**Kick-off: refrigerated benchtop centrifuge with swing-out rotor**

Clinical and cell-culture labs want to spin conical tubes cold, with the pellet square at the tip, and have no floor space for a standing machine. We plan on 600 a year.

**Work**
- One run takes at least eight 50 ml tubes (body 29.3 mm, cap 34.5 mm, length 115 mm) and twenty 15 ml tubes (16.9 mm, 22 mm, 120 mm), with liquid up to 1.2 g/ml.
- At least 4,000 × g at every tube tip, held at 4 °C in a 25 °C room.

**Place**
- Bench 750 mm deep, bay 750 mm wide. Closed height 550 mm at most; the open lid must pass under a shelf 1,050 mm above the bench.
- At most 150 kg with the loaded rotor.
- 220–240 V through an IEC C19 lead, 2,300 W at most.

**Safety**
- IEC 61010-2-020: a failing rotor stays inside, and the lid can't be opened while anything turns. A 300 N pull on the shut lid must not open it.
- Samples can be recovered in a power cut, with a tool.
- Spilt liquid must not reach mains parts.

**Use and service**
- One hand moves the lid, with 40 N at most.
- The rotor and all it carries survive autoclaving at 121 °C; the chamber is wiped with 70% ethanol.
- A field engineer can change the motor without opening the refrigerant circuit.

**Money**
- Factory cost €5,000. All tools together €250,000.

We have our own assembly hall, machining, sheet metal and paint line. Regular suppliers do castings, mouldings in plastic and rubber, extrusions, pressings, forgings, spinnings, printed parts, electronics and refrigeration components.

The designer's answer:

**How fast, how wide**

I start at the tube tip. The tubes lie flat when the buckets have swung out, and the longest is 120 mm, so a hub and 120 mm of tube have to fit inside the radius. I put the bucket floor at 188 mm from the axis. The 50 ml tips stand 5 mm above it, at 183 mm, and 4,000 × g there needs about 4,420 rpm. I choose 4,700 rpm, which gives 4,520 × g.

That speed sets the loads. A bucket with cap, adapter and five full tubes comes to about 1.3 kg, with its centre of mass 18 mm below the pivots, so at 131 mm when swung. At 492 rad/s it pulls 1.3 × 0.131 × 242,000 = 41 kN. If it comes loose it flies at 64 m/s with 2.7 kJ.

Four buckets give two balanced pairs. One pair carries five 50 ml tubes a bucket, the other twelve 15 ml tubes.

**Where the cold goes**

The swung buckets reach 201 mm from the axis, so the bowl is 430 mm across and leaves 14 mm. With insulation and a guard the chamber is 480 mm wide. The compressor needs 216 mm of height. Under the chamber it would raise a 484 mm machine to 700 mm, and the limit is 550. Beside the chamber, a bay 174 mm wide takes it and the condenser, and the housing is 670 mm wide. So the chamber sits right and the cooling left, with a partition between.

The bowl is 1 mm stainless 304, spun, because a drawing tool for 600 a year would eat into the tool budget. Seven turns of 8 mm copper tube are soldered round it, and the 19 mm between bowl and guard is filled with rigid foam. An HDPE ring carries the bowl, since metal there would lead heat in from the floor.

**A motor that may sway, but not far**

A rigidly mounted motor is simpler. But two opposite buckets that differ by 10 g would then shake the bench with 0.010 × 0.131 × 242,000 = 317 N, 78 times a second. I stand the motor on three rubber dampers, so that the rotor can turn about its own centre of mass. An accelerometer on the motor plate cuts the drive on imbalance.

An acetal ring in a 6 mm steel plate surrounds the motor with 2.5 mm of play. Tilting on its dampers, the motor moves the buckets 5 to 6 mm at that limit, which still leaves 8 mm to the bowl.

For service the motor could drop out below, but then someone tips a 125 kg machine. I bring it out through the bowl. The motor plate is 194 mm across and passes a 198 mm hole in the chamber floor; the 234 mm stop plate passes the 235 mm bore of the bowl's seat. The refrigerant circuit stays shut.

**Rotor and buckets**

Each bucket hangs by two open grooves on 24 mm pins, so it lifts straight off. Each pin carries 20.5 kN over 9.7 mm of straight length: 20,500 / (24 × 9.7) = 88 MPa. I work to a third of yield. Aluminium 7075-T6 allows 168 MPa; 6061-T6 allows about 92, and I estimate up to 165 MPa in the bucket. So rotor and buckets are 7075, forged, heat-treated, machined and hard anodised. The pins are hardened stainless 420, shrunk into the arms.

The hub sits on a taper of 0.18 mm radius per mm, too steep to jam, so the rotor lifts off by hand. An M10 screw at 10 Nm presses it down with about 5 kN, and friction then holds some 25 Nm against the motor's 2.2 Nm.

Caps are polysulfone: clear, and unlike polycarbonate it stands repeated steam. Adapters are polypropylene, cap seals silicone.

**Keeping a broken rotor in**

The guard is a rolled cylinder of 5 mm S355, about π × 0.475 × 0.342 × 0.005 × 7,850 = 20 kg. Doubling it would take the machine from 136 to 156 kg, over the limit. A 4 mm steel plate closes the top, inside the lid.

The coil's tails leave through two 26 mm notches in the guard's top edge. Left open, these would reach about 10 mm below the top of a swung bucket. A 5 mm strap of the guard's steel therefore slides over the tails once the bowl is in, and six M6 screws hold it round the guard. It closes both notches but for a 15 mm hole round each tube, just above the bucket.

The top plate makes the lid about 13 kg, or 33 Nm about its hinges. Two 150 N gas springs with a lever of 81 mm take 24 Nm, which leaves 9 Nm, or 17 N at the grip.

The open lid is a long lever. 100 N on its grip, 520 mm above the hinges, is held by the gas springs' end stops at only 34 mm, so with the lid's weight each hinge presses on the deck with about 830 N. Held by lugs alone, the deck would take an estimated 180 MPa there, where the steel yields at 235, and someone leaning on the lid pushes harder. So a channel of 3 mm steel, 40 mm deep, runs from the guard to under each hinge, and the hinge's studs pass through it. Its longer side takes half the load 97 mm from the weld: 415 × 97 / (3 × 40² / 6) = 50 MPa. The deck serves as the gauge when the channels are welded on.

For the locks I weigh solenoid bolts against motorised hooks. Bolts need the user to press the lid fully onto its gasket. A hook on a worm gearmotor draws it down the last few millimetres and holds without power. Its seat is concentric with its shaft, so pulling on the lid can't turn it. Both lid switches and both hooks' end switches must close before the inverter is enabled, without help from the microcontroller. In a power cut, a 4 mm hex key through two plugged holes in the front turns the lock motors.

**Panels without press tools**

Large moulded covers or a pressed lid would take much of the tool money. The housing is laser-cut, bent steel, and the lid and the fixed cover curve in one direction only, so they are rolled. Moulds go to pieces that sheet can't make: fascia, grip, hood, bezel, knob, keys, caps and adapters, and the rubber seals. Motor, compressor, condenser, fans, inverter, display, lock motors, hinges and gas springs are bought.

Rubber collars 4 mm high surround the deck's openings for strikers and gas springs, drains lie below them, and the mains units stand on 10 mm spacers.

**Order of building**

Coil, bowl and seat are foamed together and screwed into the guard, the strap closes its notches, and the guard goes onto the base. Dampers, motor, stop plate and boot follow through the bowl. Then the cooling parts are brazed, tested, charged and lagged. Electrical units come next, then the deck with its locks, the sides, the front and the cover. The rotor goes in next, then the finished lid. The rear panel is last, which leaves the lid's hinge nuts in reach.

**Check against the brief**

- Tubes: met, ten of 50 ml and twenty-four of 15 ml.
- Force: met, 4,520 × g at the 50 ml tips and 4,570 at the others.
- 4 °C at full speed: to be tested.
- Bay width: met, 678 mm over the mains switch.
- Bench depth: met, 667 mm shut over knob and rear screws, which leaves 83 mm for the mains plug, and 718 mm with the lid back. Gas springs 2 mm over length would open the lid to 93° and use nearly all 750.
- Height: met, 484 mm shut, 935 mm at the highest point of the lid's swing.
- Mass: met, 136 kg with the loaded rotor.
- Supply: C20 inlet fitted; rated 2,000 W, to be tested at full speed with the compressor running.
- Containment: missed. The stop plate's eight M6 screws shear at about 100 kN, but the rotor sits some 120 mm above the ring, so a lost bucket loads them with more than its 41 kN, and the motor strikes the ring after 2.5 mm of play. The load on the screws has to be worked out, blow included, and their size set by it before the burst test. Nor is it shown that guard, strap and lid stop a bucket's 2.7 kJ or half a rotor, so their thickness and screws need the same sum. The model that follows doesn't have this, and it can't be released without it.
- Lid locked while turning, and the 300 N pull: to be tested. First I have to design the circuit that keeps the lock motors off until the rotor stands, even after a fault. At one end of the grip the pull puts nearly all its load on one lock, 300 × 519 / 478 = 326 N.
- Power cut: met, by the hex key.
- Spills: to be tested.
- Lid force: to be tested; about 17 N to open and 24 N to close, both before damping. Below some 35 to 50° the lid would fall shut if released, so the gas springs brake it on the way down too. The faster the lid is closed, the more that adds. Raised faster than the damped springs follow, it loses their help, and the grip would take up to 33 / 0.52 = 63 N. That would miss the 40 N, so the springs need less damping on the way up, and both ways then have to be tried.
- Autoclaving and ethanol: materials chosen for them, to be tested. At 121 °C the arms outgrow the pins by about 0.045 mm, more than their fit of 0.04 mm at most, so the retaining compound alone must hold them; its strength at that heat has to be worked out.
- Motor change: met, through the bowl.
- Cost and tools: not costed; quotes have to be added up against €5,000 and €250,000. Rolled and bent panels and the spun bowl serve them.

Two more points stay open. The rotor's pin seats come to about 170 MPa at their edge, just over my limit of 168, and the bucket's estimated 165 is too close to it. Fatigue and the strength lost in autoclaving still have to be counted. Seats and bucket then need more metal, or the rotor a speed nearer 4,420 rpm. A bucket filled with 750 ml at 1.2 g/ml would have a factor of only about 2.2 on yield, so such loads must run at 4,000 rpm. The drive can't see to that, since two such buckets and two empty ones run up about as slowly as four with tubes. It would rest with the user, so a laser should mark each bucket, in its black coat, with the most it may weigh at 4,700 rpm, loaded and capped: 1.3 kg. The model lacks this mark so far. I have to ask the buyer whether it is enough; if not, the bucket must get stronger.

design.py (build123d, millimetres) builds the pieces and their assembly, and ends with product, the parts list, where each made piece names the folder of its shop programs. Its other words: bodies: what moves as one, the first standing still; joins: how the copies of a body hold; joints: a tree, each at 0 in the pose drawn; after: joints that move first; holds_by: the pair that keeps a setting, or hand, or load; lifts_off: kept on by its weight, or free to be pulled out; stops: copies that meet at the end of a range; loops: pins that close a linkage; followers: pushed along until they touch; springs: their two ends; cables: drawn only; order: each copy with the way it comes from, and how far; show: about six seconds of the product at work; comes_out: pulls right out; tube: a soft hose that may be pinched shut; bends: pressed aside as the other moves; yearly: how many are made in a year; spec: the ratings, loads, sizes and flows of such a product; turn: leaves its place by turning; fills: oil, gas, sand, potting or vacuum in a vessel, not drawn. Part 1 of 3:

FILE: design.py
"""Refrigerated benchtop centrifuge with a four-place swing-out rotor."""
from functools import cache
from itertools import pairwise
from math import atan2, cos, degrees, hypot, radians, sin, sqrt, tan

from build123d import *


# Housing
HALF_W, FRONT, REAR = 335, -310, 310
PANEL, PLATE, SEAM = 2, 4, 3
INSIDE, BACK = HALF_W - PANEL, REAR - PANEL
SKIRT_Z, BASE_Z, CREASE_Z, BROW_Z, LEAN = 35, 54, 310, 410, 43
BROW_Y = FRONT + (BROW_Z - CREASE_Z) * tan(radians(LEAN))
DECK_Z = BROW_Z - PANEL
UNDER_DECK = DECK_Z - PLATE
NOSE_R, NOSE_ANGLE, ROOF_R, ROOF_ANGLE = 90, 38, 1300, 20.2
COVER_X, LID_X = (-330, -155), (-152, 330)
COVER_CHEEKS = (COVER_X[0], COVER_X[1] - SEAM - PANEL)
VENT_ROWS = [168 + 12 * k for k in range(4)]
VENTS = [(-290 + 82 * k, 74) for k in range(4)] + [(302, 42)]  # middle, length
PLUGS = [(-305, 97), (-157, 97), (-16, 97), (299, 97), (-94, 35)]  # x, way up the slope; the last two free the locks
FEET = [(x, y) for x in (-290, 290) for y in (-220, 222)]
FLANGE, LUG, LUG_T, LUG_HOLE = 24, 30, 6, 21
PILOT = 5.1  # holes that are pinned together for welding
SIDE_SCREWS = [(x, y) for x in (-317, 317) for y in (-260, -170, 265)]
REAR_SCREWS = [(x, z) for x in (-320, 320) for z in (90, 230, 360)]
BROW_SCREWS = [(x, -200) for x in (-280, -130, -10, 190, 315)]
WALL_X = -157  # partition
WALL_FOOT_SCREWS, WALL_TOP_SCREWS = ([(WALL_X + u, y) for y in (-180, 250)] for u in (14, -15))
EARTH = (274, -288)  # the bolt stands out below; it takes an outside bonding lead and nothing else
GROMMETS, CABLE_CLIPS = [(-205, 110), (-240, 260)], [(238, 120), (238, -60), (20, -175), (76, -175)]

# Controls, measured on the slope from the crease
FASCIA_X, FASCIA_HALF, FASCIA_TOP, FASCIA_WALL = 137, 132, 102, 3
BULGE_R, BULGE_Y, STEP_Z, CHIN_Z, SCOOP = 325, -340, 161, 105, 37
DOT_PITCH, DOTS = 11.7, 22
FASCIA_CORNER, BEZEL_CORNER = 1.5, 0.6  # inside radii of half the wall
SCREEN, SCREEN_UP, KNOB_UP = (117, 88), 35, -30
KEYS, KEY_D, KEY_TRAVEL = [(-90, 35), (90, 53), (90, 20)], 13, 0.5
FOIL = 0.5
BOARD_DEPTH, BOARD_T = 12, 2
BOARD_HOLES = [(u, v) for u in (-76, 76) for v in (14, 80)]
SOCKETS = {"supply": (92, 4, 2), "relay": (58, 4, 2), "contactor": (42, -28, 2), "inverter": (-93, 6, 6), "motor": (-56, 6, 5), "rotor": (-37, 6, 3),
           "imbalance": (-42, -12, 3), "probe": (-42, -28, 4), "resistor": (-94, 56, 2), "pressure": (-94, 72, 2),
           "lock 1": (-54, 76, 8), "lock 2": (54, 76, 8)}  # place and pins
FASCIA_BOSSES = [(FASCIA_X + u, z) for u in (-85, 85) for z in (150, 262)]
SLOPE = Plane((FASCIA_X, FRONT, CREASE_Z), (1, 0, 0), (0, -cos(radians(LEAN)), sin(radians(LEAN))))
SWITCH_AT, INLET_AT = (-150, 84), (205, 110)

# Chamber and drive
CX, CY = 89, 35
BOWL_R, BOWL_T, BOWL_Z, RIM_Z, BOWL_CORNER, BOWL_HOLE = 215, 1, 212, 402, 30, 122
GUARD_R, GUARD_T, GUARD_Z, FLOOR_Z = 240, 5, 62, 191
GUARD_LUGS, AIR_Z, AIR_H = (38, 142, 218, 322), 150, 44
BRACE_HALF, BRACE_H, BRACE_T = 27, 40, 3  # a channel under each hinge takes its load to the guard
STRAP_ENDS, STRAP_ROWS, STRAP_HOLE = (155, 196), (353, 374, 395), 15  # the strap closes the guard's notches round the evaporator's tails
STRAP_SCREWS = [(a, z) for a in STRAP_ENDS for z in STRAP_ROWS]
FLOOR_TABS, TAB, FLOOR_HOLE = (65, 115, 245, 295), 16, 99
SEAT_BORE, SEAT_R, SEAT_COLLAR, SEAT_SCREW_R, PROBE_R = 117.5, 124.5, 6, 121, 160
STOP_R, STOP_T, STOP_SCREW_R, STOP_SCREWS = 117, 6, 108, range(0, 360, 45)
RING_R, RING_H, RING_SPIGOT, RING_SCREWS, RING_SCREW_R, LEAD_R, LEAD_HOLE = 87, 17, 73, (90, 210, 330), 81, 79, 9.5
COIL_D, COIL_PITCH, COIL_TURNS, COIL_Z, RISER, TAIL_X = 8, 20, 7, 245, 64, -185
COIL_JOINT = 4  # turns that one length of tube gives
COIL_R, TAIL_Z = BOWL_R + BOWL_T + COIL_D / 2, COIL_Z + COIL_PITCH * COIL_TURNS
DAMPERS, DAMPER_R, DAMPER_H, MOUNT_R, MOUNT_T, MOTOR_BOLT_R = (90, 210, 330), 82, 30, 97, 6, 50
MOTOR_Z, MOTOR_R, SHOULDER_Z, NECK_R, NECK_Z = BASE_Z + DAMPER_H + MOUNT_T, 65, 226, 45, 282
HALL_SCREWS, IMBALANCE_ANGLE = [(-13, -35), (13, -35)], 30  # on the motor's end shield, outside its bearing; on the motor plate

# Rotor and buckets, measured from the pivot axes. At 4700 rpm a bucket with five full 50 ml tubes pulls with 41 kN
PIVOT_Z, PIVOT_R, SAMPLE_R = 324, 113, 188
ARM_EDGE, ARM_H, BAY_R = 3, 66, 74.5
HUB_FOOT = -ARM_H / 2
FORK_IN, FORK_OUT, FORK_END = 68, 96, 148
TAPER_R, TAPER_L, TAPER = 17.5, 50, 0.18  # drive taper, too steep to lock itself
PIN_D, PIN_OUT, PIN_NOSE, PIN_SEAT, PIN_IN, PIN_FLANGE, PIN_FLANGE_T = 24, 14.2, 2.5, 34, 27, 40, 1.5
MAGNET_R, TIE_L, TIE_THREAD, TIE_HEAD, TIE_HEAD_D, WASHER_T = 30, 34, 27, 14, 28, 2.5
BUCKET_R, BUCKET_BORE, BUCKET_RIM, BUCKET_CORNER, FLOOR_CORNER = 53, 50.3, 37, 17, 11
BUCKET_FLOOR = PIVOT_R - SAMPLE_R
BUCKET_FOOT = BUCKET_FLOOR - 9.5
EAR_R, EAR_Z, EAR_FLANK, BAND_R = 66, (-22, 4, 26), [(39, 40), (20, 66)], 56.5  # the ears rise from the wall, reach their full depth, and end
GROOVE, GROOVE_FLOOR, GROOVE_ROOT = PIN_D + 0.2, 53.5, 2
THREAD_R, RELIEF_W, CAP_PITCH, CAP_WALL, SEAL_T, SEAL_SQUEEZE = 56, 4, 2, 2.5, 3, 0.4
ADAPTER_H, ADAPTER_WALL, STEM_H, TIP_Z = 62, 2, 131, {50: 5, 15: 3}
ADAPTER_R, GATE_X = 50, {50: -48.5, 15: 48.5}  # the gate lies on a flat of the deck's rim, between two tubes and clear of the bucket
CORINGS = {50: [(4.5, 7.3, 6.4, 7), (10.3, 14.6, 13.6, 15.5)], 15: [(4.2, 8.5, 7.4, 16)]}  # rings under each seat: from and to at the floor; radius and height of the top
# Conical tubes of 50 and 15 ml: body, length, cone, cap, cap height; hole at mouth and foot; places as radius, angle
TUBES, TIP_R = {50: (29.3, 115, 15, 34.5, 13), 15: (16.9, 120, 22, 22, 11)}, 2.4
TUBE_HOLES = {50: (31, 30.2), 15: (17.5, 17.2)}
TUBE_PLACES = {50: [(32, 72 * k) for k in range(5)], 15: [(38, 40 * k + 20) for k in range(9)] + [(15, 120 * k) for k in range(3)]}

# Lid
LID_Z, LID_FRONT, LID_OPEN, LINER_T = 417, -201, 88, 2
LINER_Y = (-205, 268)
LINER_RINGS = [(0, -6), (23, -6), (30, 0), (83, 0), (90, -3), (168, -3), (194, -12), (202, -12), (213, 0)]
HINGE_Y, HINGE_Z, HINGE_X = 306, (DECK_Z + LID_Z) / 2, (CX - 138, CX + 138)
DECK_LEAF, LID_LEAF, LEAF_T = 13, 25, 3  # from the hinge's pin to its studs and screws, and its thickness
LEAF_STUDS, LEAF_SCREWS = ([(x + u, HINGE_Y - reach) for x in HINGE_X for u in (-16, 16)] for reach in (DECK_LEAF, LID_LEAF))
BUFFERS = [(-135, -175), (312, -175)]
ARCH_Z, GRIP_Y = 204, (-214, -157)  # axis of the grip's arch, and its front and rear
GRIP_RIM = (456, 465)
GRIP_LAND = 0.8  # its ends meet the lid with this edge
GRIP_SCREWS = [(FASCIA_X + u, -193) for u in (-143, 143)]
CROWN, HOOD_WALL = [(GRIP_Y[1], 475), (-40, 484), (185, 447.5)], 2.5
GLASS_D, GLASS_TOP = 24, 474
LOCK_X, LOCK_Y, HOOK_Z, CATCH_R, HOOK_T, HOOK_OPEN = (CX - 180, CX + 180), -172, 367, 25, 5, 50
STRIKER_L, STRIKER_SLOT, STRIKER_SCREW = 31, 7, 13.5
LOCK_TURNS, LOCK_BOLTS, LOCK_FACE, PLUNGER = (-96, 24), (24, 144, 264), 12, 7.6
LOCK_PILOTS = [(-18, 28), (18, 28)]  # beside the hook and ahead of it
STRUT_X, EYE_H, EYE_HALF, CLEVIS_HALF, BRACKET_SCREW = (CX - 181, CX + 181), 28, 5.5, 8, 13
STRUT_TOP, STRUT_FOOT = Vector(0, 226, LID_Z - EYE_H), Vector(0, 240, BASE_Z + EYE_H)
STRUT_SHUT = (STRUT_TOP - STRUT_FOOT).length
HINGE = Vector(0, HINGE_Y, HINGE_Z)
STROKE = (HINGE + (STRUT_TOP - HINGE).rotate(Axis.X, -LID_OPEN) - STRUT_FOOT).length - STRUT_SHUT
STRUT_SLOT, STRUT_SLOT_Y, STRIKER_HOLE, COLLAR, DECK_SEAL = (27, 92), 245, 22, 4, 2  # the slots clear gas springs that are 2 over their length
DRAINS = [*((x, LOCK_Y) for x in LOCK_X), *((x, 280) for x in STRUT_X), (-215, 115)]  # under the deck's openings and the cold pipes

# Cooling bay and electrical units
BAY_X, CONDENSER_Y, FAN_Z, DRYER_AT = -236, 240, (138, 278), (-200, 180, 95)
COMPRESSOR_X, COMPRESSOR_Y, OUTLET_AT, SERVICE_AT = -242, -60, (-261, -60, 280), (-228, -20, 280)
COMPRESSOR_BOLTS = [(COMPRESSOR_X + u, COMPRESSOR_Y + v) for u in (-58, 58) for v in (-118, 118)]
CONDENSER_SCREWS = [(BAY_X + u, CONDENSER_Y - 10) for u in (-30, 30)]
PIPE_BEND = 2.5  # diameters
LAGGING_R, LAGGING_NECK, PHIAL_LAGGING = 16.5, 9, 63  # its radius, that in the partition, and how far it reaches past the coil's outlet
PIPES = {  # outside diameter, corners of the run
    "discharge": (6, [(-261, -60, 312), (-261, -60, 368), (-261, 270, 368), (-261, 270, 341)]),
    "liquid": (6, [(-197, CY + RISER, TAIL_Z), (-290, CY + RISER, TAIL_Z), (-290, CY + RISER, 95), (-290, 180, 95), (-262, 180, 95)]),
    "suction": (10, [(TAIL_X - 2, CY - 32, TAIL_Z), (-300, CY - 32, TAIL_Z), (-300, CY - 32, 310), (-300, -110, 310), (-240, -110, 310)])}
UNITS = {"inverter": ((-35, -255), (170, 70, 160)), "supply": ((150, -278), (100, 40, 70)), "contactor": ((150, -234), (45, 36, 58)),
         "relay": ((250, -252), (33.6, 45, 26)), "resistor": ((-222, -240), (80, 60, 30))}
SPACER = 10  # the units stand above anything that is spilt on the base
UNIT_Z = BASE_Z + SPACER
UNIT_SCREWS = [(x + way * (size[0] / 2 + 7), y) for (x, y), size in UNITS.values() for way in (-1, 1)]

UP, DOWN = (Align.CENTER, Align.CENTER, Align.MIN), (Align.CENTER, Align.CENTER, Align.MAX)
CUT, COMMON = Mode.SUBTRACT, Mode.INTERSECT


def polar(radius, angle):
    return radius * cos(radians(angle)), radius * sin(radians(angle))


def on_slope(up, out=0, across=0):
    return SLOPE.from_local_coords((across, up, out))


def block(x, y, z):
    """A box between two values on each axis."""
    return Solid.make_box(*(abs(b - a) for a, b in (x, y, z)), Plane((min(x), min(y), min(z))))


def rod(d, start, end):
    way = Vector(end) - Vector(start)
    return Solid.make_cylinder(d / 2, way.length, Plane(start, z_dir=way))


def outline(points):
    """A flat face through corners (u, v) or (u, v, radius)."""
    face = Face(Wire.make_polygon([p[:2] for p in points]))
    for u, v, radius in (p for p in points if len(p) == 3):
        face = face.fillet_2d(radius, [face.vertices().sort_by_distance((u, v, 0))[0]])
    return face if face.normal_at().Z > 0 else -face


def turned(points):
    """A solid of revolution about Z through corners (r, z) or (r, z, radius)."""
    with BuildPart() as part:
        with BuildSketch(Plane.XZ):
            add(outline(points))
        revolve(axis=Axis.Z)
    return part.part


def folded(points, t):
    """The section of a bent sheet from its outside corners, anticlockwise; the inside radius is t."""
    with BuildLine() as line:
        FilletPolyline(*points, radius=2 * t)
    return Face(line.wire().offset_2d(t, side=Side.LEFT))


def bores(d, places, z0, z1, plane=Plane.XY):
    return [plane * rod(d, (*p, z0), (*p, z1)) for p in places]


def roof_line(inset=0):
    """The top of the housing seen from the side, from the brow to the rear."""
    angle = 90 - LEAN
    edges, at = [], Vector(BROW_Y + 1, BROW_Z + 2) + Vector(polar(inset, angle - 90))
    for radius, turn in ((NOSE_R, NOSE_ANGLE), (ROOF_R, ROOF_ANGLE)):
        centre = at + Vector(polar(radius - inset, angle - 90))
        edges.append(Edge.make_three_point_arc(*(centre + Vector(polar(radius - inset, angle + 90 - turn * f)) for f in (0, 0.5, 1))))
        angle, end = angle - turn, edges[-1] @ 1
        at = end + Vector(polar(3 if radius == NOSE_R else (REAR - inset - end.X) / cos(radians(angle)), angle))
        edges.append(Edge.make_line(end, at))
    return edges


@cache
def housing_side():
    """The housing's outline seen from the side."""
    roof, foot = roof_line(), BASE_Z + 2 * PANEL
    return Face(Wire([*roof, *Wire.make_polygon([roof[-1] @ 1, (REAR, foot), (FRONT, foot), (FRONT, CREASE_Z + 1), roof[0] @ 0], close=False).edges()]))


def roof_z(y):
    return max(v.Y for v in (housing_side() & Edge.make_line((y, 0), (y, 600))).vertices())


def roof_section(foot):
    """The section of a top skin, which starts clear of the brow and whose rear wall comes down to foot."""
    nose, *roof = roof_line()
    line = Wire([nose.trim(1.5 / nose.length, 1), *roof, Edge.make_line(roof[-1] @ 1, (REAR, foot))])
    line = line.fillet_2d(2 * PANEL, [line.vertices().sort_by_distance(roof[-1] @ 1)[0]])
    return min((Face(line.offset_2d(PANEL, side=side)) for side in (Side.LEFT, Side.RIGHT)), key=lambda face: face.area)


@cache
def under_roof():
    return Solid.extrude(Plane.YZ.offset(-HALF_W) * housing_side(), (4 * HALF_W, 0, 0))


# Places
AXIS = Pos(CX, CY)
HUB = Pos(CX, CY, PIVOT_Z)
CONTROLS = SLOPE.location
FLIP, TO_FRONT, TO_REAR, TO_RIGHT = Rot(180, 0, 0), Rot(90, 0, 0), Rot(-90, 0, 0), Rot(0, 90, 0)
BUCKETS = [HUB * Rot(0, 0, 90 * k) * Pos(PIVOT_R, 0) for k in range(4)]
LOCKS = [Pos(x, LOCK_Y, HOOK_Z) * TO_FRONT for x in LOCK_X]
STRUTS = [Plane(STRUT_FOOT + Vector(x, 0), (1, 0, 0), STRUT_TOP - STRUT_FOOT).location for x in STRUT_X]
BRACKETS = [Pos(x, STRUT_FOOT.Y, BASE_Z) for x in STRUT_X] + [Pos(x, STRUT_TOP.Y, LID_Z) * FLIP for x in STRUT_X]
BRACKET_SCREWS = [place * Pos(0, v, PANEL) for place in BRACKETS for v in (-BRACKET_SCREW, BRACKET_SCREW)]
LUGS = {  # where lugs are welded
    "guard foot": [AXIS * Rot(0, 0, a) * Pos(GUARD_R, 0, BASE_Z) for a in GUARD_LUGS],
    "front": [Pos(x, FRONT + PANEL, BASE_Z) * Rot(0, 0, 90) for x in (-250, 250)],
    "guard top": [AXIS * Rot(0, 0, a) * Pos(GUARD_R, 0, UNDER_DECK) * FLIP for a in GUARD_LUGS],
    "sides": [Pos(way * INSIDE, y, UNDER_DECK) * Rot(0, 0, 90 + 90 * way) * FLIP for way in (-1, 1) for y in (-152, 270)],
    "cover": [Pos(COVER_CHEEKS[1], y, DECK_Z) * Rot(0, -90, 0) for y in (-100, 210)]}
EARTH_STUDS = {  # panel, place and number of leads; the inlet's earth has a stud to itself
    "inlet": ("Base-1", Pos(238, 258, BASE_Z) * Rot(0, 0, 180), 1), "rear bond": ("Base-1", Pos(-45, 255, BASE_Z) * Rot(0, 0, 90), 1),
    "left bonds": ("Base-1", Pos(-292, -275, BASE_Z) * Rot(0, 0, 90), 2),
    "unit bonds": ("Base-1", Pos(200, -200, BASE_Z) * Rot(0, 0, -90), 2), "right bonds": ("Base-1", Pos(298, -255, BASE_Z), 3),
    "deck": ("Deck-1", Pos(215, -195, UNDER_DECK) * FLIP, 1),
    "left": ("Left side-1", Pos(-INSIDE, -250, 120) * TO_RIGHT, 1), "right": ("Right side-1", Pos(INSIDE, -250, 120) * TO_RIGHT * FLIP, 1),
    "front": ("Front panel-1", Pos(280, FRONT + PANEL, 100) * TO_REAR, 1), "rear": ("Rear panel-1", Pos(-50, BACK, 110) * TO_FRONT, 1)}
EARTH_TAGS = [(name, k) for name, (_, _, leads) in EARTH_STUDS.items() for k in range(leads)]
IMBALANCE = AXIS * Rot(0, 0, IMBALANCE_ANGLE - 90) * Pos(0, DAMPER_R, MOTOR_Z)
VALVE, REDUCER = (Pos(TAIL_X, CY + y, TAIL_Z) * TO_RIGHT for y in (RISER, -32))


def lug_screws(*groups):
    return [place * Pos(LUG_HOLE, 0, -PANEL if group == "cover" else -PLATE) * FLIP for group in groups for place in LUGS[group]]


def plan(places):
    return [(p.position.X, p.position.Y) for p in places]


# Housing

def make_base():
    depth = -FRONT - SEAM
    with BuildPart() as part:
        with BuildSketch(Plane.YZ):
            add(folded([(depth, SKIRT_Z), (depth, BASE_Z), (-depth, BASE_Z), (-depth, SKIRT_Z)], PLATE))
        extrude(amount=INSIDE, both=True)
        add([block((way * (INSIDE - 11), way * INSIDE), (-288, 288), (0, BASE_Z)) for way in (-1, 1)], mode=CUT)
        with BuildSketch(Plane.XZ):
            add(folded([(INSIDE, SKIRT_Z), (INSIDE, BASE_Z), (-INSIDE, BASE_Z), (-INSIDE, SKIRT_Z)], PLATE))
        extrude(amount=284, both=True)
        dampers = plan(AXIS * Pos(*polar(DAMPER_R, a)) for a in DAMPERS)
        tapped = CONDENSER_SCREWS + UNIT_SCREWS + WALL_FOOT_SCREWS + plan(BRACKET_SCREWS[:4])
        for d, places in ((9, FEET + dampers), (6.6, plan(lug_screws("guard foot", "front")) + COMPRESSOR_BOLTS), (5, [EARTH]), (4, tapped), (4.5, SIDE_SCREWS), (10, DRAINS)):
            add(bores(d, places, BASE_Z - PLATE, BASE_Z), mode=CUT)
        with BuildSketch(Plane((CX, CY, BASE_Z))):  # air for the motor
            with GridLocations(0, 16, 1, 6):
                SlotOverall(90, 6)
            with Locations([Rot(0, 0, a) * Pos(GUARD_R - GUARD_T / 2, 0) for a in GUARD_LUGS]):  # the guard's tabs
                Rectangle(GUARD_T + 0.5, TAB + 0.4)
        extrude(amount=-PLATE, mode=CUT)
    return part.part


def make_lug():
    with BuildPart() as part:
        with BuildSketch(Plane.XZ):
            add(folded([(0, LUG), (0, 0), (LUG, 0)], LUG_T))
        extrude(amount=10, both=True)
        add(bores(6, [(LUG_HOLE, 0)], 0, LUG_T) + bores(PILOT, [(0, LUG_HOLE)], 0, LUG_T, Plane.YZ), mode=CUT)
    return part.part


def make_front_panel():
    half = INSIDE - 0.5
    with BuildPart() as part:
        with BuildSketch(Plane.YZ):
            add(folded([(BROW_Y + FLANGE, BROW_Z), (BROW_Y, BROW_Z), (FRONT, CREASE_Z), (FRONT, SKIRT_Z)], PANEL))
        extrude(amount=half, both=True)
        with BuildSketch(Plane.XZ.offset(-FRONT)):
            with BuildLine():  # the lower edge sags in an arc
                ThreePointArc((-half, 51), (0, 44), (half, 51))
                Polyline((half, 51), (half, 0), (-half, 0), (-half, 51))
            make_face()
            for x, length in VENTS:
                with Locations([(x, z) for z in VENT_ROWS]):
                    SlotOverall(length, 4)
            with Locations((FASCIA_X, sum(VENT_ROWS) / 4)):  # air behind the fascia's dots
                RectangleRounded(252, 46, 3)
            with Locations(FASCIA_BOSSES):
                Circle(2.1)
        extrude(amount=-PANEL, mode=CUT)
        add(block((FASCIA_X - 66, FASCIA_X + 66), (FRONT, FRONT + 5), (252, CREASE_Z)), mode=CUT)
        with BuildSketch(SLOPE):
            with Locations((0, 43)):
                Rectangle(132, 88)
            for d, places in ((10, [(x - FASCIA_X, v) for x, v in PLUGS]), (KEY_D + 2, KEYS), (4.2, BOARD_HOLES)):
                with Locations(places):
                    Circle(d / 2)
        extrude(amount=-2 * PANEL, mode=CUT)
        add(bores(5, BROW_SCREWS, DECK_Z, BROW_Z), mode=CUT)
    return part.part


@cache
def side_blank():
    with BuildPart() as part:
        with BuildSketch(Plane.YZ.offset(INSIDE)):
            add(housing_side())
        extrude(amount=PANEL)
        add(block((0, HALF_W), (BACK - 2 * PANEL, REAR), (0, DECK_Z + 1)), mode=CUT)
        with BuildSketch(Plane.XZ):  # foot flange
            add(folded([(HALF_W - FLANGE, BASE_Z), (HALF_W, BASE_Z), (HALF_W, BASE_Z + 10)], PANEL))
        extrude(amount=302, both=True)
        with BuildSketch(Plane.XY.offset(70)):  # rear flange
            add(folded([(HALF_W, BACK - 10), (HALF_W, BACK), (HALF_W - FLANGE, BACK)], PANEL))
        extrude(amount=325)
        add(bores(5.4, SIDE_SCREWS[3:], BASE_Z, BASE_Z + PANEL), mode=CUT)
        add(bores(5.4, REAR_SCREWS[3:], -BACK, PANEL - BACK, Plane.XZ), mode=CUT)
    return part.part


def make_right_side():
    with BuildPart() as part:
        add(side_blank())
        with BuildSketch(Plane.YZ.offset(INSIDE)):
            with Locations(SWITCH_AT):
                Rectangle(22.2, 30.2)  # cut-out for a 22 x 30 rocker switch
        extrude(amount=PANEL, mode=CUT)
    return part.part


def make_left_side():
    with BuildPart() as part:
        add(side_blank().mirror(Plane.YZ))
        with BuildSketch(Plane.YZ.offset(-HALF_W)):  # air for the condenser
            with Locations((-40, 186)), GridLocations(82, 12, 4, 12):
                SlotOverall(74, 4)
        extrude(amount=PANEL, mode=CUT)
    return part.part


def make_rear_panel():
    with BuildPart() as part:
        with BuildSketch(Plane.XZ.offset(-REAR)):
            with Locations((0, (BASE_Z - PLATE + DECK_Z) / 2)):
                RectangleRounded(2 * HALF_W, DECK_Z - BASE_Z + PLATE, 2)
            with Locations((BAY_X, 205)), GridLocations(72, 10, 2, 27):
                SlotOverall(64, 6, mode=CUT)
            with Locations((CX, 310)), GridLocations(72, 10, 5, 10):  # warm air from motor and inverter
                SlotOverall(64, 5, mode=CUT)
            with Locations(REAR_SCREWS):
                Circle(2.5, mode=CUT)
            with Locations(INLET_AT):
                Rectangle(34, 54, mode=CUT)
                with GridLocations(54, 0, 2, 1):
                    Circle(2.7, mode=CUT)
        extrude(amount=PANEL)
    return part.part


def make_partition():
    left = WALL_X - PANEL
    with BuildPart() as part:
        with BuildSketch(Plane.YZ.offset(left)):
            add(outline([(-300, BASE_Z + 4), (300, BASE_Z + 4), (300, UNDER_DECK - 4), (-212, UNDER_DECK - 4), (-300, CREASE_Z - 4)]))
            with Locations((CY + RISER, TAIL_Z), (CY - 32, TAIL_Z)):
                Circle(LAGGING_NECK, mode=CUT)
            with Locations((CY, AIR_Z)):
                RectangleRounded(200, AIR_H, 5, mode=CUT)
            with Locations(GROMMETS):
                Circle(10, mode=CUT)
        extrude(amount=PANEL)
        with BuildSketch(Plane.XZ.offset(200)):
            add(folded([(left, BASE_Z + 6), (left, BASE_Z), (left + FLANGE, BASE_Z)], PANEL))
            add(folded([(WALL_X, UNDER_DECK - 6), (WALL_X, UNDER_DECK), (WALL_X - FLANGE, UNDER_DECK)], PANEL))
        extrude(amount=-485)
        add(bores(5, WALL_FOOT_SCREWS, BASE_Z, BASE_Z + PANEL), mode=CUT)
        add(bores(5.4, WALL_TOP_SCREWS, UNDER_DECK - PANEL, UNDER_DECK), mode=CUT)
    return part.part


def deck_outline(inset):
    front, rear = BROW_Y + PANEL + inset, BACK - inset
    return outline([(x * (INSIDE - inset), y, DECK_SEAL + 1 - inset) for x, y in ((-1, front), (1, front), (1, rear), (-1, rear))])


def make_deck():
    with BuildPart() as part:
        with BuildSketch(Plane.XY.offset(UNDER_DECK)):
            add(deck_outline(DECK_SEAL))
            with Locations((CX, CY)):
                Circle(BOWL_R + 4, mode=CUT)
            with Locations([(x, STRUT_SLOT_Y) for x in STRUT_X]):
                RectangleRounded(*STRUT_SLOT, 5, mode=CUT)
            for d, places in ((7, plan(lug_screws("guard top", "sides"))), (4, BROW_SCREWS), (6, LEAF_STUDS), (STRIKER_HOLE, [(x, LOCK_Y) for x in LOCK_X]),
                              (4.5, WALL_TOP_SCREWS), (PILOT, [(x + u, LOCK_Y - ahead) for x in LOCK_X for u, ahead in LOCK_PILOTS])):
                with Locations(places):
                    Circle(d / 2, mode=CUT)
        extrude(amount=PLATE)
    return part.part


def collar(width, depth, corner):
    """A kerb round an opening of the deck, which keeps spills out of it."""
    with BuildPart() as part:
        with BuildSketch():
            RectangleRounded(width + 2 * COLLAR, depth + 2 * COLLAR, corner + COLLAR)
            RectangleRounded(width, depth, corner, mode=CUT)
        extrude(amount=COLLAR)
    return part.part


def make_lock_collar():  # the striker's screw heads come down inside it
    return collar(2 * STRIKER_SCREW + 12, STRIKER_HOLE + 1, 9)


def make_strut_collar():
    return collar(*STRUT_SLOT, 5)


def make_top_cover():
    with BuildPart() as part:
        with BuildSketch(Plane.YZ.offset(COVER_X[0])):
            add(roof_section(DECK_Z + 1))
        extrude(amount=COVER_X[1] - COVER_X[0])
    return part.part


def cheek_section(foot):
    """What lies inside a top skin above foot."""
    roof = roof_line(PANEL)
    end = roof.pop() @ 0.6
    with BuildSketch() as sketch:
        with BuildLine():
            add(roof)
            Polyline(roof[-1] @ 1, end, (BACK, end.Y - 4.5), (BACK, 0), (BROW_Y, 0), roof[0] @ 0)
        make_face()
        add(outline([(-192, foot), (REAR, foot), (REAR, 500), (-192, 500)]), mode=COMMON)
    return sketch.face()


def make_cover_cheek():
    with BuildPart() as part:
        with BuildSketch(Plane.YZ):
            add(cheek_section(DECK_Z))
            with Locations([(p.position.Y, p.position.Z) for p in lug_screws("cover")]):
                Circle(3.3, mode=CUT)
        extrude(amount=PANEL)
    return part.part


# Controls

def fascia_body(inset=0, step=0):
    """The fascia's bulge, or with an inset the room behind it."""
    radius, half = BULGE_R - inset - step, FASCIA_HALF + inset
    nose, chin = on_slope(-60, FASCIA_WALL - inset), CHIN_Z + inset / sin(radians(SCOOP))
    top, brow = ((p.Y, p.Z) for p in (on_slope(FASCIA_TOP), on_slope(FASCIA_TOP - 3.5, FASCIA_WALL)))
    back = [(top[0], chin), top] if inset else [(FRONT, chin), (FRONT, CREASE_Z, FASCIA_CORNER), top, brow]
    with BuildPart() as part:
        with BuildSketch(Plane.YZ):
            add(outline([*back, (nose.Y, nose.Z), (nose.Y, chin + (FRONT - 1 - nose.Y) / tan(radians(SCOOP))), (FRONT - 1, chin)]))
        extrude(amount=2 * FASCIA_X)
        with BuildSketch(Plane((FASCIA_X, 0, 0))):
            with Locations((0, BULGE_Y + BULGE_R)):
                Circle(radius)
            add(outline([(0.5 - half, FRONT - 40), (half - 0.5, FRONT - 40), (half + 1, FRONT + 80), (-half - 1, FRONT + 80)]), mode=COMMON)
        extrude(amount=BROW_Z, mode=COMMON)
        if inset:
            fillet(part.edges().filter_by(lambda edge: edge.center().Y < FRONT), FASCIA_CORNER)
    return part.part


def control_openings(margin=2):
    """Window, key holes and knob hole, in the plane of the slope."""
    with BuildSketch() as sketch:
        with Locations((0, SCREEN_UP)):
            RectangleRounded(SCREEN[0] + 2 * margin, SCREEN[1] + 2 * margin, 3)
        with Locations(KEYS):
            Circle(KEY_D / 2 + 0.7)
        with Locations((0, KNOB_UP)):
            Circle(4.5)
    return sketch.sketch


def make_fascia():
    bosses = [Pos(x, FRONT, z) * TO_FRONT for x, z in FASCIA_BOSSES]
    with BuildPart() as part:
        add(fascia_body())
        split(bisect_by=Plane((0, FRONT, STEP_Z), z_dir=(0, 0.03, 1)))
        add(fascia_body(step=1))
        with BuildPart(mode=CUT):
            add(fascia_body(FASCIA_WALL))
            with Locations(bosses):
                Cone(3.6, 3.9, 17, align=UP, mode=CUT)
        with Locations(bosses):
            Cone(1.42, 1.28, 14, align=UP, mode=CUT)
        with BuildSketch(Plane.XZ.offset(-FRONT)):
            with Locations([(FASCIA_X, z) for z in VENT_ROWS]), GridLocations(DOT_PITCH, 0, DOTS, 1):
                Circle(1.8)
        extrude(amount=40, mode=CUT)
        with BuildSketch(SLOPE):
            add(control_openings())
        extrude(amount=FASCIA_WALL, mode=CUT)
    return part.part


def smile(half, top):
    """The outline of overlay and bezel: straight above, on one arc below."""
    with BuildSketch() as sketch:
        with Locations((0, top - 100)):
            RectangleRounded(2 * half, 200, 4)
        with Locations((0, 180)):
            Circle(209, mode=COMMON)
    return sketch.sketch


def make_overlay():
    with BuildPart() as part:
        with BuildSketch():
            add(smile(114, 88))
            add(control_openings(2.5), mode=CUT)  # clears the radius under the bezel
        extrude(amount=FOIL)
    return part.part


def make_bezel():
    """Covers the window's edge; its collar closes the gap down to the display."""
    with BuildPart() as part:
        with BuildSketch():
            add(smile(64, 84))
            with Locations((0, KNOB_UP)):
                Circle(4.5, mode=CUT)
        extrude(amount=1.2)
        with BuildSketch(Plane((0, SCREEN_UP, 0))):
            RectangleRounded(SCREEN[0] + 3.4, SCREEN[1] + 3.4, 3)
        extrude(amount=-4.7, taper=1)
        fillet(part.faces().filter_by(Plane.XY).sort_by(Axis.Z)[1].inner_wires()[0].edges(), BEZEL_CORNER)
        with BuildSketch(Plane((0, SCREEN_UP, 1.2))):
            RectangleRounded(SCREEN[0] + 0.6, SCREEN[1] + 0.6, 1.6)
        extrude(amount=-7, taper=1, mode=CUT)
    return part.part


def make_key():  # its flange keeps it captive behind the panel
    return turned([(3.5, 0), (KEY_D / 2 + 2, 0), (KEY_D / 2 + 2, 1.5), (KEY_D / 2, 1.5), (KEY_D / 2 - 0.15, 8.5, 1), (0, 8.5), (0, 6), (3.42, 6)])


def d_section(d):
    """The flatted 6 mm shaft of a rotary encoder."""
    with BuildSketch() as sketch:
        Circle(d / 2)
        with Locations((0.75 * d, 0)):
            Rectangle(d, d, mode=CUT)
    return sketch.face()


def make_knob():
    with BuildPart() as part:
        add(turned([(0, 1), (5, 1), (5.2, 11.5), (10, 11.5), (11.3, 0), (13.5, 0), (13.5, 1), (12, 14, 2), (0, 14)]))
        extrude(Pos(0, 0, 11.5) * d_section(5.94), -3, mode=CUT)
        extrude(Pos(0, 0, 8.5) * d_section(5.94), -8.5, taper=-0.6, mode=CUT)
        with BuildSketch():  # the hub is slit, so that it springs onto the shaft
            Rectangle(1.8, 12)
        extrude(amount=11.5, taper=1, mode=CUT)
        with Locations((1.8, 0, 3)), GridLocations(0, 2.6, 1, 2):  # crush ribs on the flat
            Cone(0.42, 0.52, 8.5, align=UP)
    return part.part


BOARD_EDGE = [(-108, -4), (-56, -4, 2), (-56, -40), (56, -40), (56, -4, 2), (108, -4), (108, 88), (-108, 88)]


def make_control_board():
    with BuildPart() as part:
        with BuildSketch():
            add(outline(BOARD_EDGE))
            with Locations(BOARD_HOLES):
                Circle(1.6, mode=CUT)
            with Locations((0, KNOB_UP)), GridLocations(0, 11.2, 1, 2):  # the encoder's legs
                Circle(1.3, mode=CUT)
        extrude(amount=BOARD_T)
    return part.part


# Chamber and drive

def guard_sector(angle, width, z0, z1, over=0):
    """A part of the guard's wall about this angle, so wide on its outside."""
    arc, inner, outer = degrees(width / GUARD_R), GUARD_R - GUARD_T - over, GUARD_R + over
    return Solid.revolve(Plane.XZ.rotated((0, 0, angle - arc / 2)) * outline([(inner, z0), (outer, z0), (outer, z1), (inner, z1)]), arc, Axis.Z)


def make_guard():
    with BuildPart() as part:
        with BuildSketch(Plane.XZ):
            add(outline([(GUARD_R - GUARD_T, GUARD_Z), (GUARD_R, GUARD_Z), (GUARD_R, UNDER_DECK), (GUARD_R - GUARD_T, UNDER_DECK)]))
        revolve(axis=Axis.Z, revolution_arc=359.9)  # the seam is butt-welded
        for angle in GUARD_LUGS:  # a foot with a tab in the base, and the lugs' pilot holes
            add([guard_sector(angle, 2 * TAB, BASE_Z, GUARD_Z), guard_sector(angle, TAB, BASE_Z - PLATE, BASE_Z)])
            add([rod(PILOT, (0, 0, z), (*polar(2 * GUARD_R, angle), z)) for z in (BASE_Z + LUG_HOLE, UNDER_DECK - LUG_HOLE)], mode=CUT)
        add(strap_bores(6), mode=CUT)
        add([guard_sector(angle, TAB + 0.7, GUARD_Z, FLOOR_Z, 1) for angle in FLOOR_TABS], mode=CUT)  # the floor's tabs seat at the ends of these air slots
        for y in (RISER, -32):  # notches for the evaporator's ends
            add(guard_sector(degrees(atan2(y, -sqrt(GUARD_R**2 - y**2))), 26, TAIL_Z - 18, UNDER_DECK, 1), mode=CUT)
        add([guard_sector(angle, 58, AIR_Z - AIR_H / 2, AIR_Z + AIR_H / 2, 1) for angle in (162, 180, 198)], mode=CUT)  # the fans draw air over the motor through these
    return part.part


def strap_bores(d):
    return [rod(d, (0, 0, z), (*polar(2 * GUARD_R, a), z)) for a, z in STRAP_SCREWS]


def make_guard_strap():  # goes on over the evaporator's tails once the bowl is in
    first, last = STRAP_ENDS
    with BuildPart() as part:
        add(guard_sector((first + last) / 2, radians(last - first + 5) * GUARD_R, STRAP_ROWS[0] - 8, STRAP_ROWS[-1] + 7, GUARD_T))
        add(rod(2 * GUARD_R, (0, 0, 0), (0, 0, DECK_Z)), mode=CUT)
        add(strap_bores(6.4) + bores(STRAP_HOLE, [(y, TAIL_Z) for y in (RISER, -32)], -2 * GUARD_R, 0, Plane.YZ), mode=CUT)
    return part.part


def make_right_hinge_brace():  # its front is cut to the guard's curve and welded there
    left, right, foot = HINGE_X[1] - CX - BRACE_HALF, HINGE_X[1] - CX + BRACE_HALF, UNDER_DECK - BRACE_H
    with BuildPart() as part:
        with BuildSketch(Plane.XZ.offset(CY + 1 - HINGE_Y)):
            add(folded([(right, foot), (right, UNDER_DECK), (left, UNDER_DECK), (left, foot)], BRACE_T))
        extrude(amount=100)
        add(rod(2 * GUARD_R, (0, 0, 0), (0, 0, DECK_Z)), mode=CUT)
        add(bores(6, [(x - CX, y - CY) for x, y in LEAF_STUDS[2:]], UNDER_DECK - BRACE_T, UNDER_DECK), mode=CUT)
    return part.part


def make_left_hinge_brace():
    return make_right_hinge_brace().mirror(Plane.YZ)


def make_chamber_floor():
    with BuildPart() as part:
        with BuildSketch():
            Circle(GUARD_R - GUARD_T - 0.1)  # the guard is drawn shut round it before its seam is welded
            with Locations([Rot(0, 0, a) * Pos(GUARD_R - GUARD_T, 0) for a in FLOOR_TABS]):
                Rectangle(2 * GUARD_T - 1, TAB)
            Circle(FLOOR_HOLE, mode=CUT)  # the motor and its plate pass through
            for d, radius, angles in ((6, STOP_SCREW_R, STOP_SCREWS), (3.1, SEAT_SCREW_R, RING_SCREWS), (14, PROBE_R, [270])):
                with Locations([polar(radius, a) for a in angles]):
                    Circle(d / 2, mode=CUT)
        extrude(amount=-PLATE)
    return part.part


def make_stop_plate():  # takes the motor's blow if a bucket is lost, and keeps the motor plate under it; it unscrews from the chamber
    with BuildPart() as part:
        with BuildSketch():
            Circle(STOP_R)
            Circle(RING_SPIGOT + 0.2, mode=CUT)
            with Locations((0, -RING_SPIGOT)):  # room round the rotor sensor's lead
                RectangleRounded(2 * LEAD_HOLE, 30, 5, mode=CUT)
            for d, radius, angles in ((6.4, STOP_SCREW_R, STOP_SCREWS), (5.5, RING_SCREW_R, RING_SCREWS)):
                with Locations([polar(radius, a) for a in angles]):
                    Circle(d / 2, mode=CUT)
        extrude(amount=STOP_T)
    return part.part


RING_BORE = MOTOR_R + 2.5
RING_SIDE = [(RING_SPIGOT, 0), (RING_SPIGOT, STOP_T), (RING_R, STOP_T), (RING_R, RING_H)]


def make_stop_ring():  # lines the stop plate, and stops a wobbling motor before a bucket meets the bowl
    with BuildPart() as part:
        add(turned([(RING_BORE, RING_H), (RING_BORE, 0), *RING_SIDE]))
        add(bores(5, [polar(RING_SCREW_R, a) for a in RING_SCREWS], STOP_T, RING_H), mode=CUT)
        add(bores(LEAD_HOLE, [(0, -LEAD_R)], STOP_T, RING_H), mode=CUT)  # passes the rotor sensor's plug, and keeps its lead off the steel
    return part.part


SEAT_FOOT, SEAT_SPIGOT, SEAT_GROOVE = FLOOR_Z - BOWL_Z, BOWL_HOLE - 0.2, (1, 4)
SEAT_SIDE = [(SEAT_SPIGOT - 0.6, SEAT_COLLAR), (SEAT_SPIGOT, SEAT_COLLAR - 0.6), (SEAT_SPIGOT, -BOWL_T), (SEAT_R, -BOWL_T), (SEAT_R, SEAT_FOOT)]


def make_bowl_seat():  # carries and centres the bowl; its collar takes the boot and keeps spills from the motor
    with BuildPart() as part:
        add(turned([(SEAT_BORE, SEAT_FOOT), (SEAT_BORE, SEAT_COLLAR), *SEAT_SIDE]))
        add(Pos(0, 0, SEAT_GROOVE[0]) * ring(2 * SEAT_SPIGOT - 2, 2 * SEAT_R, SEAT_GROOVE[1] - SEAT_GROOVE[0]), mode=CUT)
        add(bores(2.3, [polar(SEAT_SCREW_R, a) for a in RING_SCREWS], SEAT_FOOT, SEAT_FOOT + 11), mode=CUT)
    return part.part


def make_bowl():
    outside, depth = BOWL_R + BOWL_T, RIM_Z - BOWL_Z
    with BuildPart() as part:
        add(turned([(BOWL_HOLE, 0), (BOWL_R, 0, BOWL_CORNER), (BOWL_R, depth), (outside, depth), (outside, -BOWL_T, BOWL_CORNER + BOWL_T), (BOWL_HOLE, -BOWL_T)]))
        add(bores(14, [(0, -PROBE_R)], -BOWL_T, 0), mode=CUT)  # the probe's grommet
    return part.part


def pipe(d, corners, outside=None, bore=None):
    """Copper tube with a 1 mm wall, or a sleeve along it."""
    with BuildPart() as part:
        with BuildLine() as path:
            FilletPolyline(*corners, radius=PIPE_BEND * d)
        with BuildSketch(Plane(corners[0], z_dir=Vector(corners[1]) - Vector(corners[0]))):
            Circle((outside or d) / 2)
            if bore != 0:
                Circle((bore or d - 2) / 2, mode=CUT)
        sweep(path=path.wire())
    return part.part


def make_discharge_line():
    return pipe(*PIPES["discharge"])


def make_liquid_line():
    return pipe(*PIPES["liquid"])


def make_suction_line():
    return pipe(*PIPES["suction"])


COIL_IN = [(TAIL_X - CX, RISER, TAIL_Z), (-COIL_R, RISER, TAIL_Z), (-COIL_R, RISER, COIL_Z), (-COIL_R, 0, COIL_Z)]
COIL_OUT = [(-COIL_R, 0, TAIL_Z), (-COIL_R, -32, TAIL_Z), (TAIL_X - CX, -32, TAIL_Z)]


def coil(first, last):
    """Turns of the evaporator, with the tail at its free end."""
    with BuildPart() as part:
        with BuildLine() as path:
            for start in range(360 * first, 360 * last, 60):
                ThreePointArc(*[(*polar(COIL_R, 180 + a), COIL_Z + COIL_PITCH * a / 360) for a in (start, start + 30, start + 60)])
            FilletPolyline(*(COIL_OUT if first else COIL_IN), radius=PIPE_BEND * COIL_D)
        with BuildSketch(Plane(path.wire() @ 0, z_dir=path.wire() % 0)):
            Circle(COIL_D / 2)
            Circle(COIL_D / 2 - 1, mode=CUT)
        sweep(path=path.wire(), clean=False)
    return part.part


def make_lower_evaporator():
    return coil(0, COIL_JOINT)


def make_upper_evaporator():
    return coil(COIL_JOINT, COIL_TURNS)


FOAM_TOP, FOAM_END = TAIL_Z + 10, -COIL_R - PIPE_BEND * COIL_D


def coil_room():
    inner, r = BOWL_R + BOWL_T, COIL_D / 2
    with BuildPart() as part:
        add(Pos(0, 0, COIL_Z - r) * ring(2 * inner - 2, 2 * inner + 2 * COIL_D + 1, TAIL_Z - COIL_Z + COIL_D + 1).translate((0, 0, -0.5)))
        for tail in (COIL_IN, COIL_OUT):
            add(pipe(COIL_D, tail, bore=0))
    return part.part


def make_insulation():  # rigid urethane foam, foamed onto bowl, coil and seat in a fixture
    inner, outer = BOWL_R + BOWL_T, GUARD_R - GUARD_T - 0.2
    with BuildPart() as part:
        add(turned([(SEAT_R, FLOOR_Z), (outer, FLOOR_Z, 5), (outer, FOAM_TOP), (inner, FOAM_TOP), (inner, BOWL_Z - BOWL_T, BOWL_CORNER + BOWL_T), (SEAT_R, BOWL_Z - BOWL_T)]))
        add([block((FOAM_END, -COIL_R), (y - 10, y + 10), (TAIL_Z - 17, FOAM_TOP)) for y in (RISER, -32)])  # round the tails, through the guard's notches
        add(rod(2 * GUARD_R - 0.4, (0, 0, 0), (0, 0, DECK_Z)), mode=COMMON)  # and no further than the strap
        add([coil_room(), *bores(19, [(0, -PROBE_R)], FLOOR_Z, BOWL_Z)], mode=CUT)
    return part.part


# The gasket takes the bowl's rim and the deck's edge; its lip seals on the liner. From the bowl's wall and the deck's top:
GASKET = [(-3, -12), (0, -12), (0, -5.2), (1.1, -5.2), (0.5, -12), (4, -12), (4, -7), (5.5, -4), (4, -4), (4, 0),
          (12, 0), (12, 2.5), (7.2, 8.6), (6.6, 8.6), (9.2, 4), (7.7, 2.5), (3, 2.5), (-3, -4)]


def make_rim_gasket():
    return turned([(BOWL_R + r, *rest) for r, *rest in GASKET])


# The boot's skirt is stretched over the seat's collar, with a bead in its groove and a lip on the bowl
BOOT = [(NECK_R - 0.95, 29), (NECK_R - 0.95, 18), (72, 18, 4), (90, SEAT_COLLAR, 6),
        *((SEAT_SPIGOT + r, z) for r, z in ((0, SEAT_COLLAR), (0, 4), (-0.8, 4), (-0.8, 2), (0, 1), (0, 0), (6, -0.4), (6, 1), (2.5, 2.5))),
        (SEAT_SPIGOT + 2.5, SEAT_COLLAR + 2.5, 2), (91, SEAT_COLLAR + 2.5, 4), (73, 20.5, 6), (NECK_R + 2.5, 20.5), (NECK_R + 2.5, 29)]


def make_motor_boot():
    return turned(BOOT)


def make_motor_plate():
    with BuildPart() as part:
        with BuildSketch():
            Circle(MOUNT_R)
            with Locations([polar(DAMPER_R, a) for a in DAMPERS]):
                Circle(4.5, mode=CUT)
            with PolarLocations(MOTOR_BOLT_R, 4, 45):
                Circle(3.3, mode=CUT)
            Circle(30, mode=CUT)
            with Locations(polar(DAMPER_R, IMBALANCE_ANGLE)):
                Circle(2.5, mode=CUT)
        extrude(amount=MOUNT_T)
    return part.part


# Rotor

def rotor_outline():
    """Four forked arms; each bay clears the swing of a capped bucket, or of a bottle 140 long in an open one."""
    with BuildSketch() as sketch:
        with PolarLocations(0, 4):
            add(outline([(0, 0), (FORK_END, 0), (FORK_END, FORK_OUT, 16), (FORK_OUT, FORK_END, 16), (0, FORK_END)]))
        with BuildSketch(mode=Mode.PRIVATE) as bay:
            Circle(BAY_R)
            Rectangle(BAY_R + 1, 2 * BAY_R + 1, align=(Align.MIN, Align.CENTER))
            Rectangle(3 * BAY_R, 2 * FORK_IN, mode=COMMON)
            fillet(bay.vertices().filter_by(lambda v: v.X < -1 and abs(v.Y) > 1), 12)
        with PolarLocations(PIVOT_R, 4):
            add(bay.sketch, mode=CUT)
        fillet(sketch.vertices().filter_by(lambda v: abs(hypot(v.X, v.Y) - hypot(FORK_END, FORK_IN)) < 0.01), 4)
    return sketch.face()


TAPER_BORE = [(TAPER_R, HUB_FOOT), (TAPER_R - TAPER * (TAPER_L + 3), HUB_FOOT + TAPER_L + 3), (5.5, HUB_FOOT + TAPER_L + 3), (5.5, ARM_H / 2)]


def make_rotor():
    with BuildPart() as part:
        extrude(rotor_outline(), ARM_H / 2, both=True)
        fillet(part.edges().filter_by(Plane.XY), ARM_EDGE)
        add(turned([(0, HUB_FOOT), *TAPER_BORE, (0, ARM_H / 2)]), mode=CUT)
        with PolarLocations(PIVOT_R, 4):
            Cylinder(PIN_SEAT / 2, 3 * FORK_END, rotation=(90, 0, 0), mode=CUT)
        add(bores(6.1, [(-MAGNET_R, 0), (MAGNET_R, 0)], HUB_FOOT, HUB_FOOT + 3), mode=CUT)  # identity magnets, bedded in heat-cured epoxy
    return part.part


def pin_profile(stock=0):
    """From the bucket's end. The seat is 0.015 to 0.04 tight in its H7 bore: the pin slides into the rotor at 110 C, with a retaining compound that seals the joint.
    Speed presses its flange onto the fork. The trunnion runs greased; the loaded bucket's centre of mass hangs 18 under it."""
    head, flange, seat = PIN_D / 2 + stock, PIN_FLANGE / 2 + stock, (PIN_SEAT + 0.04) / 2 + stock
    return [(head - PIN_NOSE - 1, PIN_OUT), (head, PIN_OUT, PIN_NOSE), (head, PIN_FLANGE_T + stock, 0.5), (flange, PIN_FLANGE_T + stock),
            (flange, -stock), (seat, -stock), (seat, 1 - PIN_IN), (seat - 0.3, -PIN_IN)]


def make_pivot_pin():
    return turned([(0, PIN_OUT), *pin_profile(), (0, -PIN_IN)])


TIE_SOCKET, TIE_PILOT = (8, 7), (8.1, 9)  # across and depth, for a hex key of 8


def make_tie_down_screw():
    r, floor = TIE_HEAD_D / 2, TIE_HEAD - TIE_PILOT[1]
    with BuildPart() as part:
        add(turned([(0, -TIE_L), (4, -TIE_L), (5, 1 - TIE_L), (5, 0), (r, 0), (r, TIE_HEAD - 1), (r - 1, TIE_HEAD),
                    (TIE_PILOT[0] / 2, TIE_HEAD), (TIE_PILOT[0] / 2, floor), (0, floor - TIE_PILOT[0] / 2 * tan(radians(20)))]))
        with BuildSketch(Plane.XY.offset(TIE_HEAD)):
            RegularPolygon(TIE_SOCKET[0] / 2, 6, major_radius=False)
        extrude(amount=-TIE_SOCKET[1], mode=CUT)
    return part.part

def ear_outline():
    """The bucket's collar is cut back to a band that keeps it round, but for two ears."""
    with BuildSketch() as sketch:
        Circle(BAND_R)
        with PolarLocations(0, 2):
            add(outline([*EAR_FLANK, (0, EAR_R + 2), *((-x, y) for x, y in EAR_FLANK[::-1])]))
        fillet(sketch.vertices().filter_by(lambda v: 30 < abs(v.Y) < BAND_R), 12)
    return sketch.face()


BUCKET_SIDE = [(BUCKET_R, BUCKET_FOOT, BUCKET_CORNER), (BUCKET_R, EAR_Z[0], 20), (EAR_R, EAR_Z[1]), (EAR_R, EAR_Z[2])]
THREAD_Z = EAR_Z[2] + RELIEF_W


def make_bucket():
    with BuildPart() as part:
        add(turned([(0, BUCKET_FOOT), *BUCKET_SIDE, (THREAD_R, EAR_Z[2]), (THREAD_R, BUCKET_RIM - 1), (THREAD_R - 1, BUCKET_RIM),
                    (BUCKET_BORE + 0.5, BUCKET_RIM), (BUCKET_BORE, BUCKET_RIM - 0.5), (BUCKET_BORE, BUCKET_FLOOR, FLOOR_CORNER), (0, BUCKET_FLOOR)]))
        with Locations((0, 0, THREAD_Z - RELIEF_W / 2)):  # a round relief
            Torus(THREAD_R, RELIEF_W / 2, mode=CUT)
        extrude(ear_outline(), 100, both=True, mode=COMMON)
        with BuildPart(mode=Mode.PRIVATE) as groove:
            with BuildSketch(Plane.XZ.offset(GROOVE_FLOOR)), Locations((0, -20)):
                SlotCenterToCenter(40, GROOVE, rotation=90)
            extrude(amount=20)
            fillet(groove.edges().group_by(Axis.Y)[-1], GROOVE_ROOT)
        with PolarLocations(0, 2):
            add(groove.part, mode=CUT)
    return part.part


SEAL_SEAT = BUCKET_RIM + SEAL_T - SEAL_SQUEEZE
CAP_FOOT, CAP_EAVES, CAP_TOP = THREAD_Z - 1, 49.5, BUCKET_FLOOR + STEM_H + 2 + CAP_WALL
CAP_ROOM = [(THREAD_R, CAP_FOOT), (THREAD_R, SEAL_SEAT), (BUCKET_BORE + 0.6, SEAL_SEAT), (BUCKET_BORE + 0.4, CAP_EAVES, 2), (12, CAP_TOP - CAP_WALL, 30), (0, CAP_TOP - CAP_WALL)]


def make_bucket_cap():  # domed over the adapter's stem
    with BuildPart() as part:
        add(turned([*CAP_ROOM, (0, CAP_TOP), (12.3, CAP_TOP, 32), (BUCKET_BORE + 2.9, CAP_EAVES + 2, 4.5), (BUCKET_BORE + 3.1, SEAL_SEAT + CAP_WALL),
                    (THREAD_R + CAP_WALL, SEAL_SEAT + CAP_WALL, 2), (THREAD_R + CAP_WALL + 0.3, CAP_FOOT)]))
        with Locations((0, 0, CAP_FOOT)), PolarLocations(THREAD_R + 2.2, 24):  # finger ribs
            Cone(1.6, 1.3, 10, align=UP)
    return part.part


def make_cap_seal():  # a narrow bead meets the bucket's rim, so that a hand can squeeze it
    inner, outer, bead = BUCKET_BORE + 0.6, THREAD_R + 0.04, BUCKET_BORE + 2.6
    return turned([(inner, SEAL_T), (inner, 1), (bead - 0.7, 1), (bead - 0.15, 0), (bead + 0.15, 0), (bead + 0.7, 1), (outer, 1), (outer, SEAL_T)])


def tube_hole(ml):
    """The seat of a conical tube: it has the tube's own cone, which bears all over while the tip stays 1 clear."""
    (mouth, foot), (body, _, cone, *_), tip = (d / 2 for d in TUBE_HOLES[ml]), TUBES[ml], TIP_Z[ml]
    slope = (body / 2 - TIP_R) / cone
    return [(0, tip - 1), (TIP_R - slope, tip - 1), (foot, tip + (foot - TIP_R) / slope), (mouth, ADAPTER_H - 0.8), (mouth + 0.8, ADAPTER_H)]


STEM_CORE = [(0, ADAPTER_H - 3), (2.8, ADAPTER_H - 3), (1.2, STEM_H - 14), (0, STEM_H - 14)]
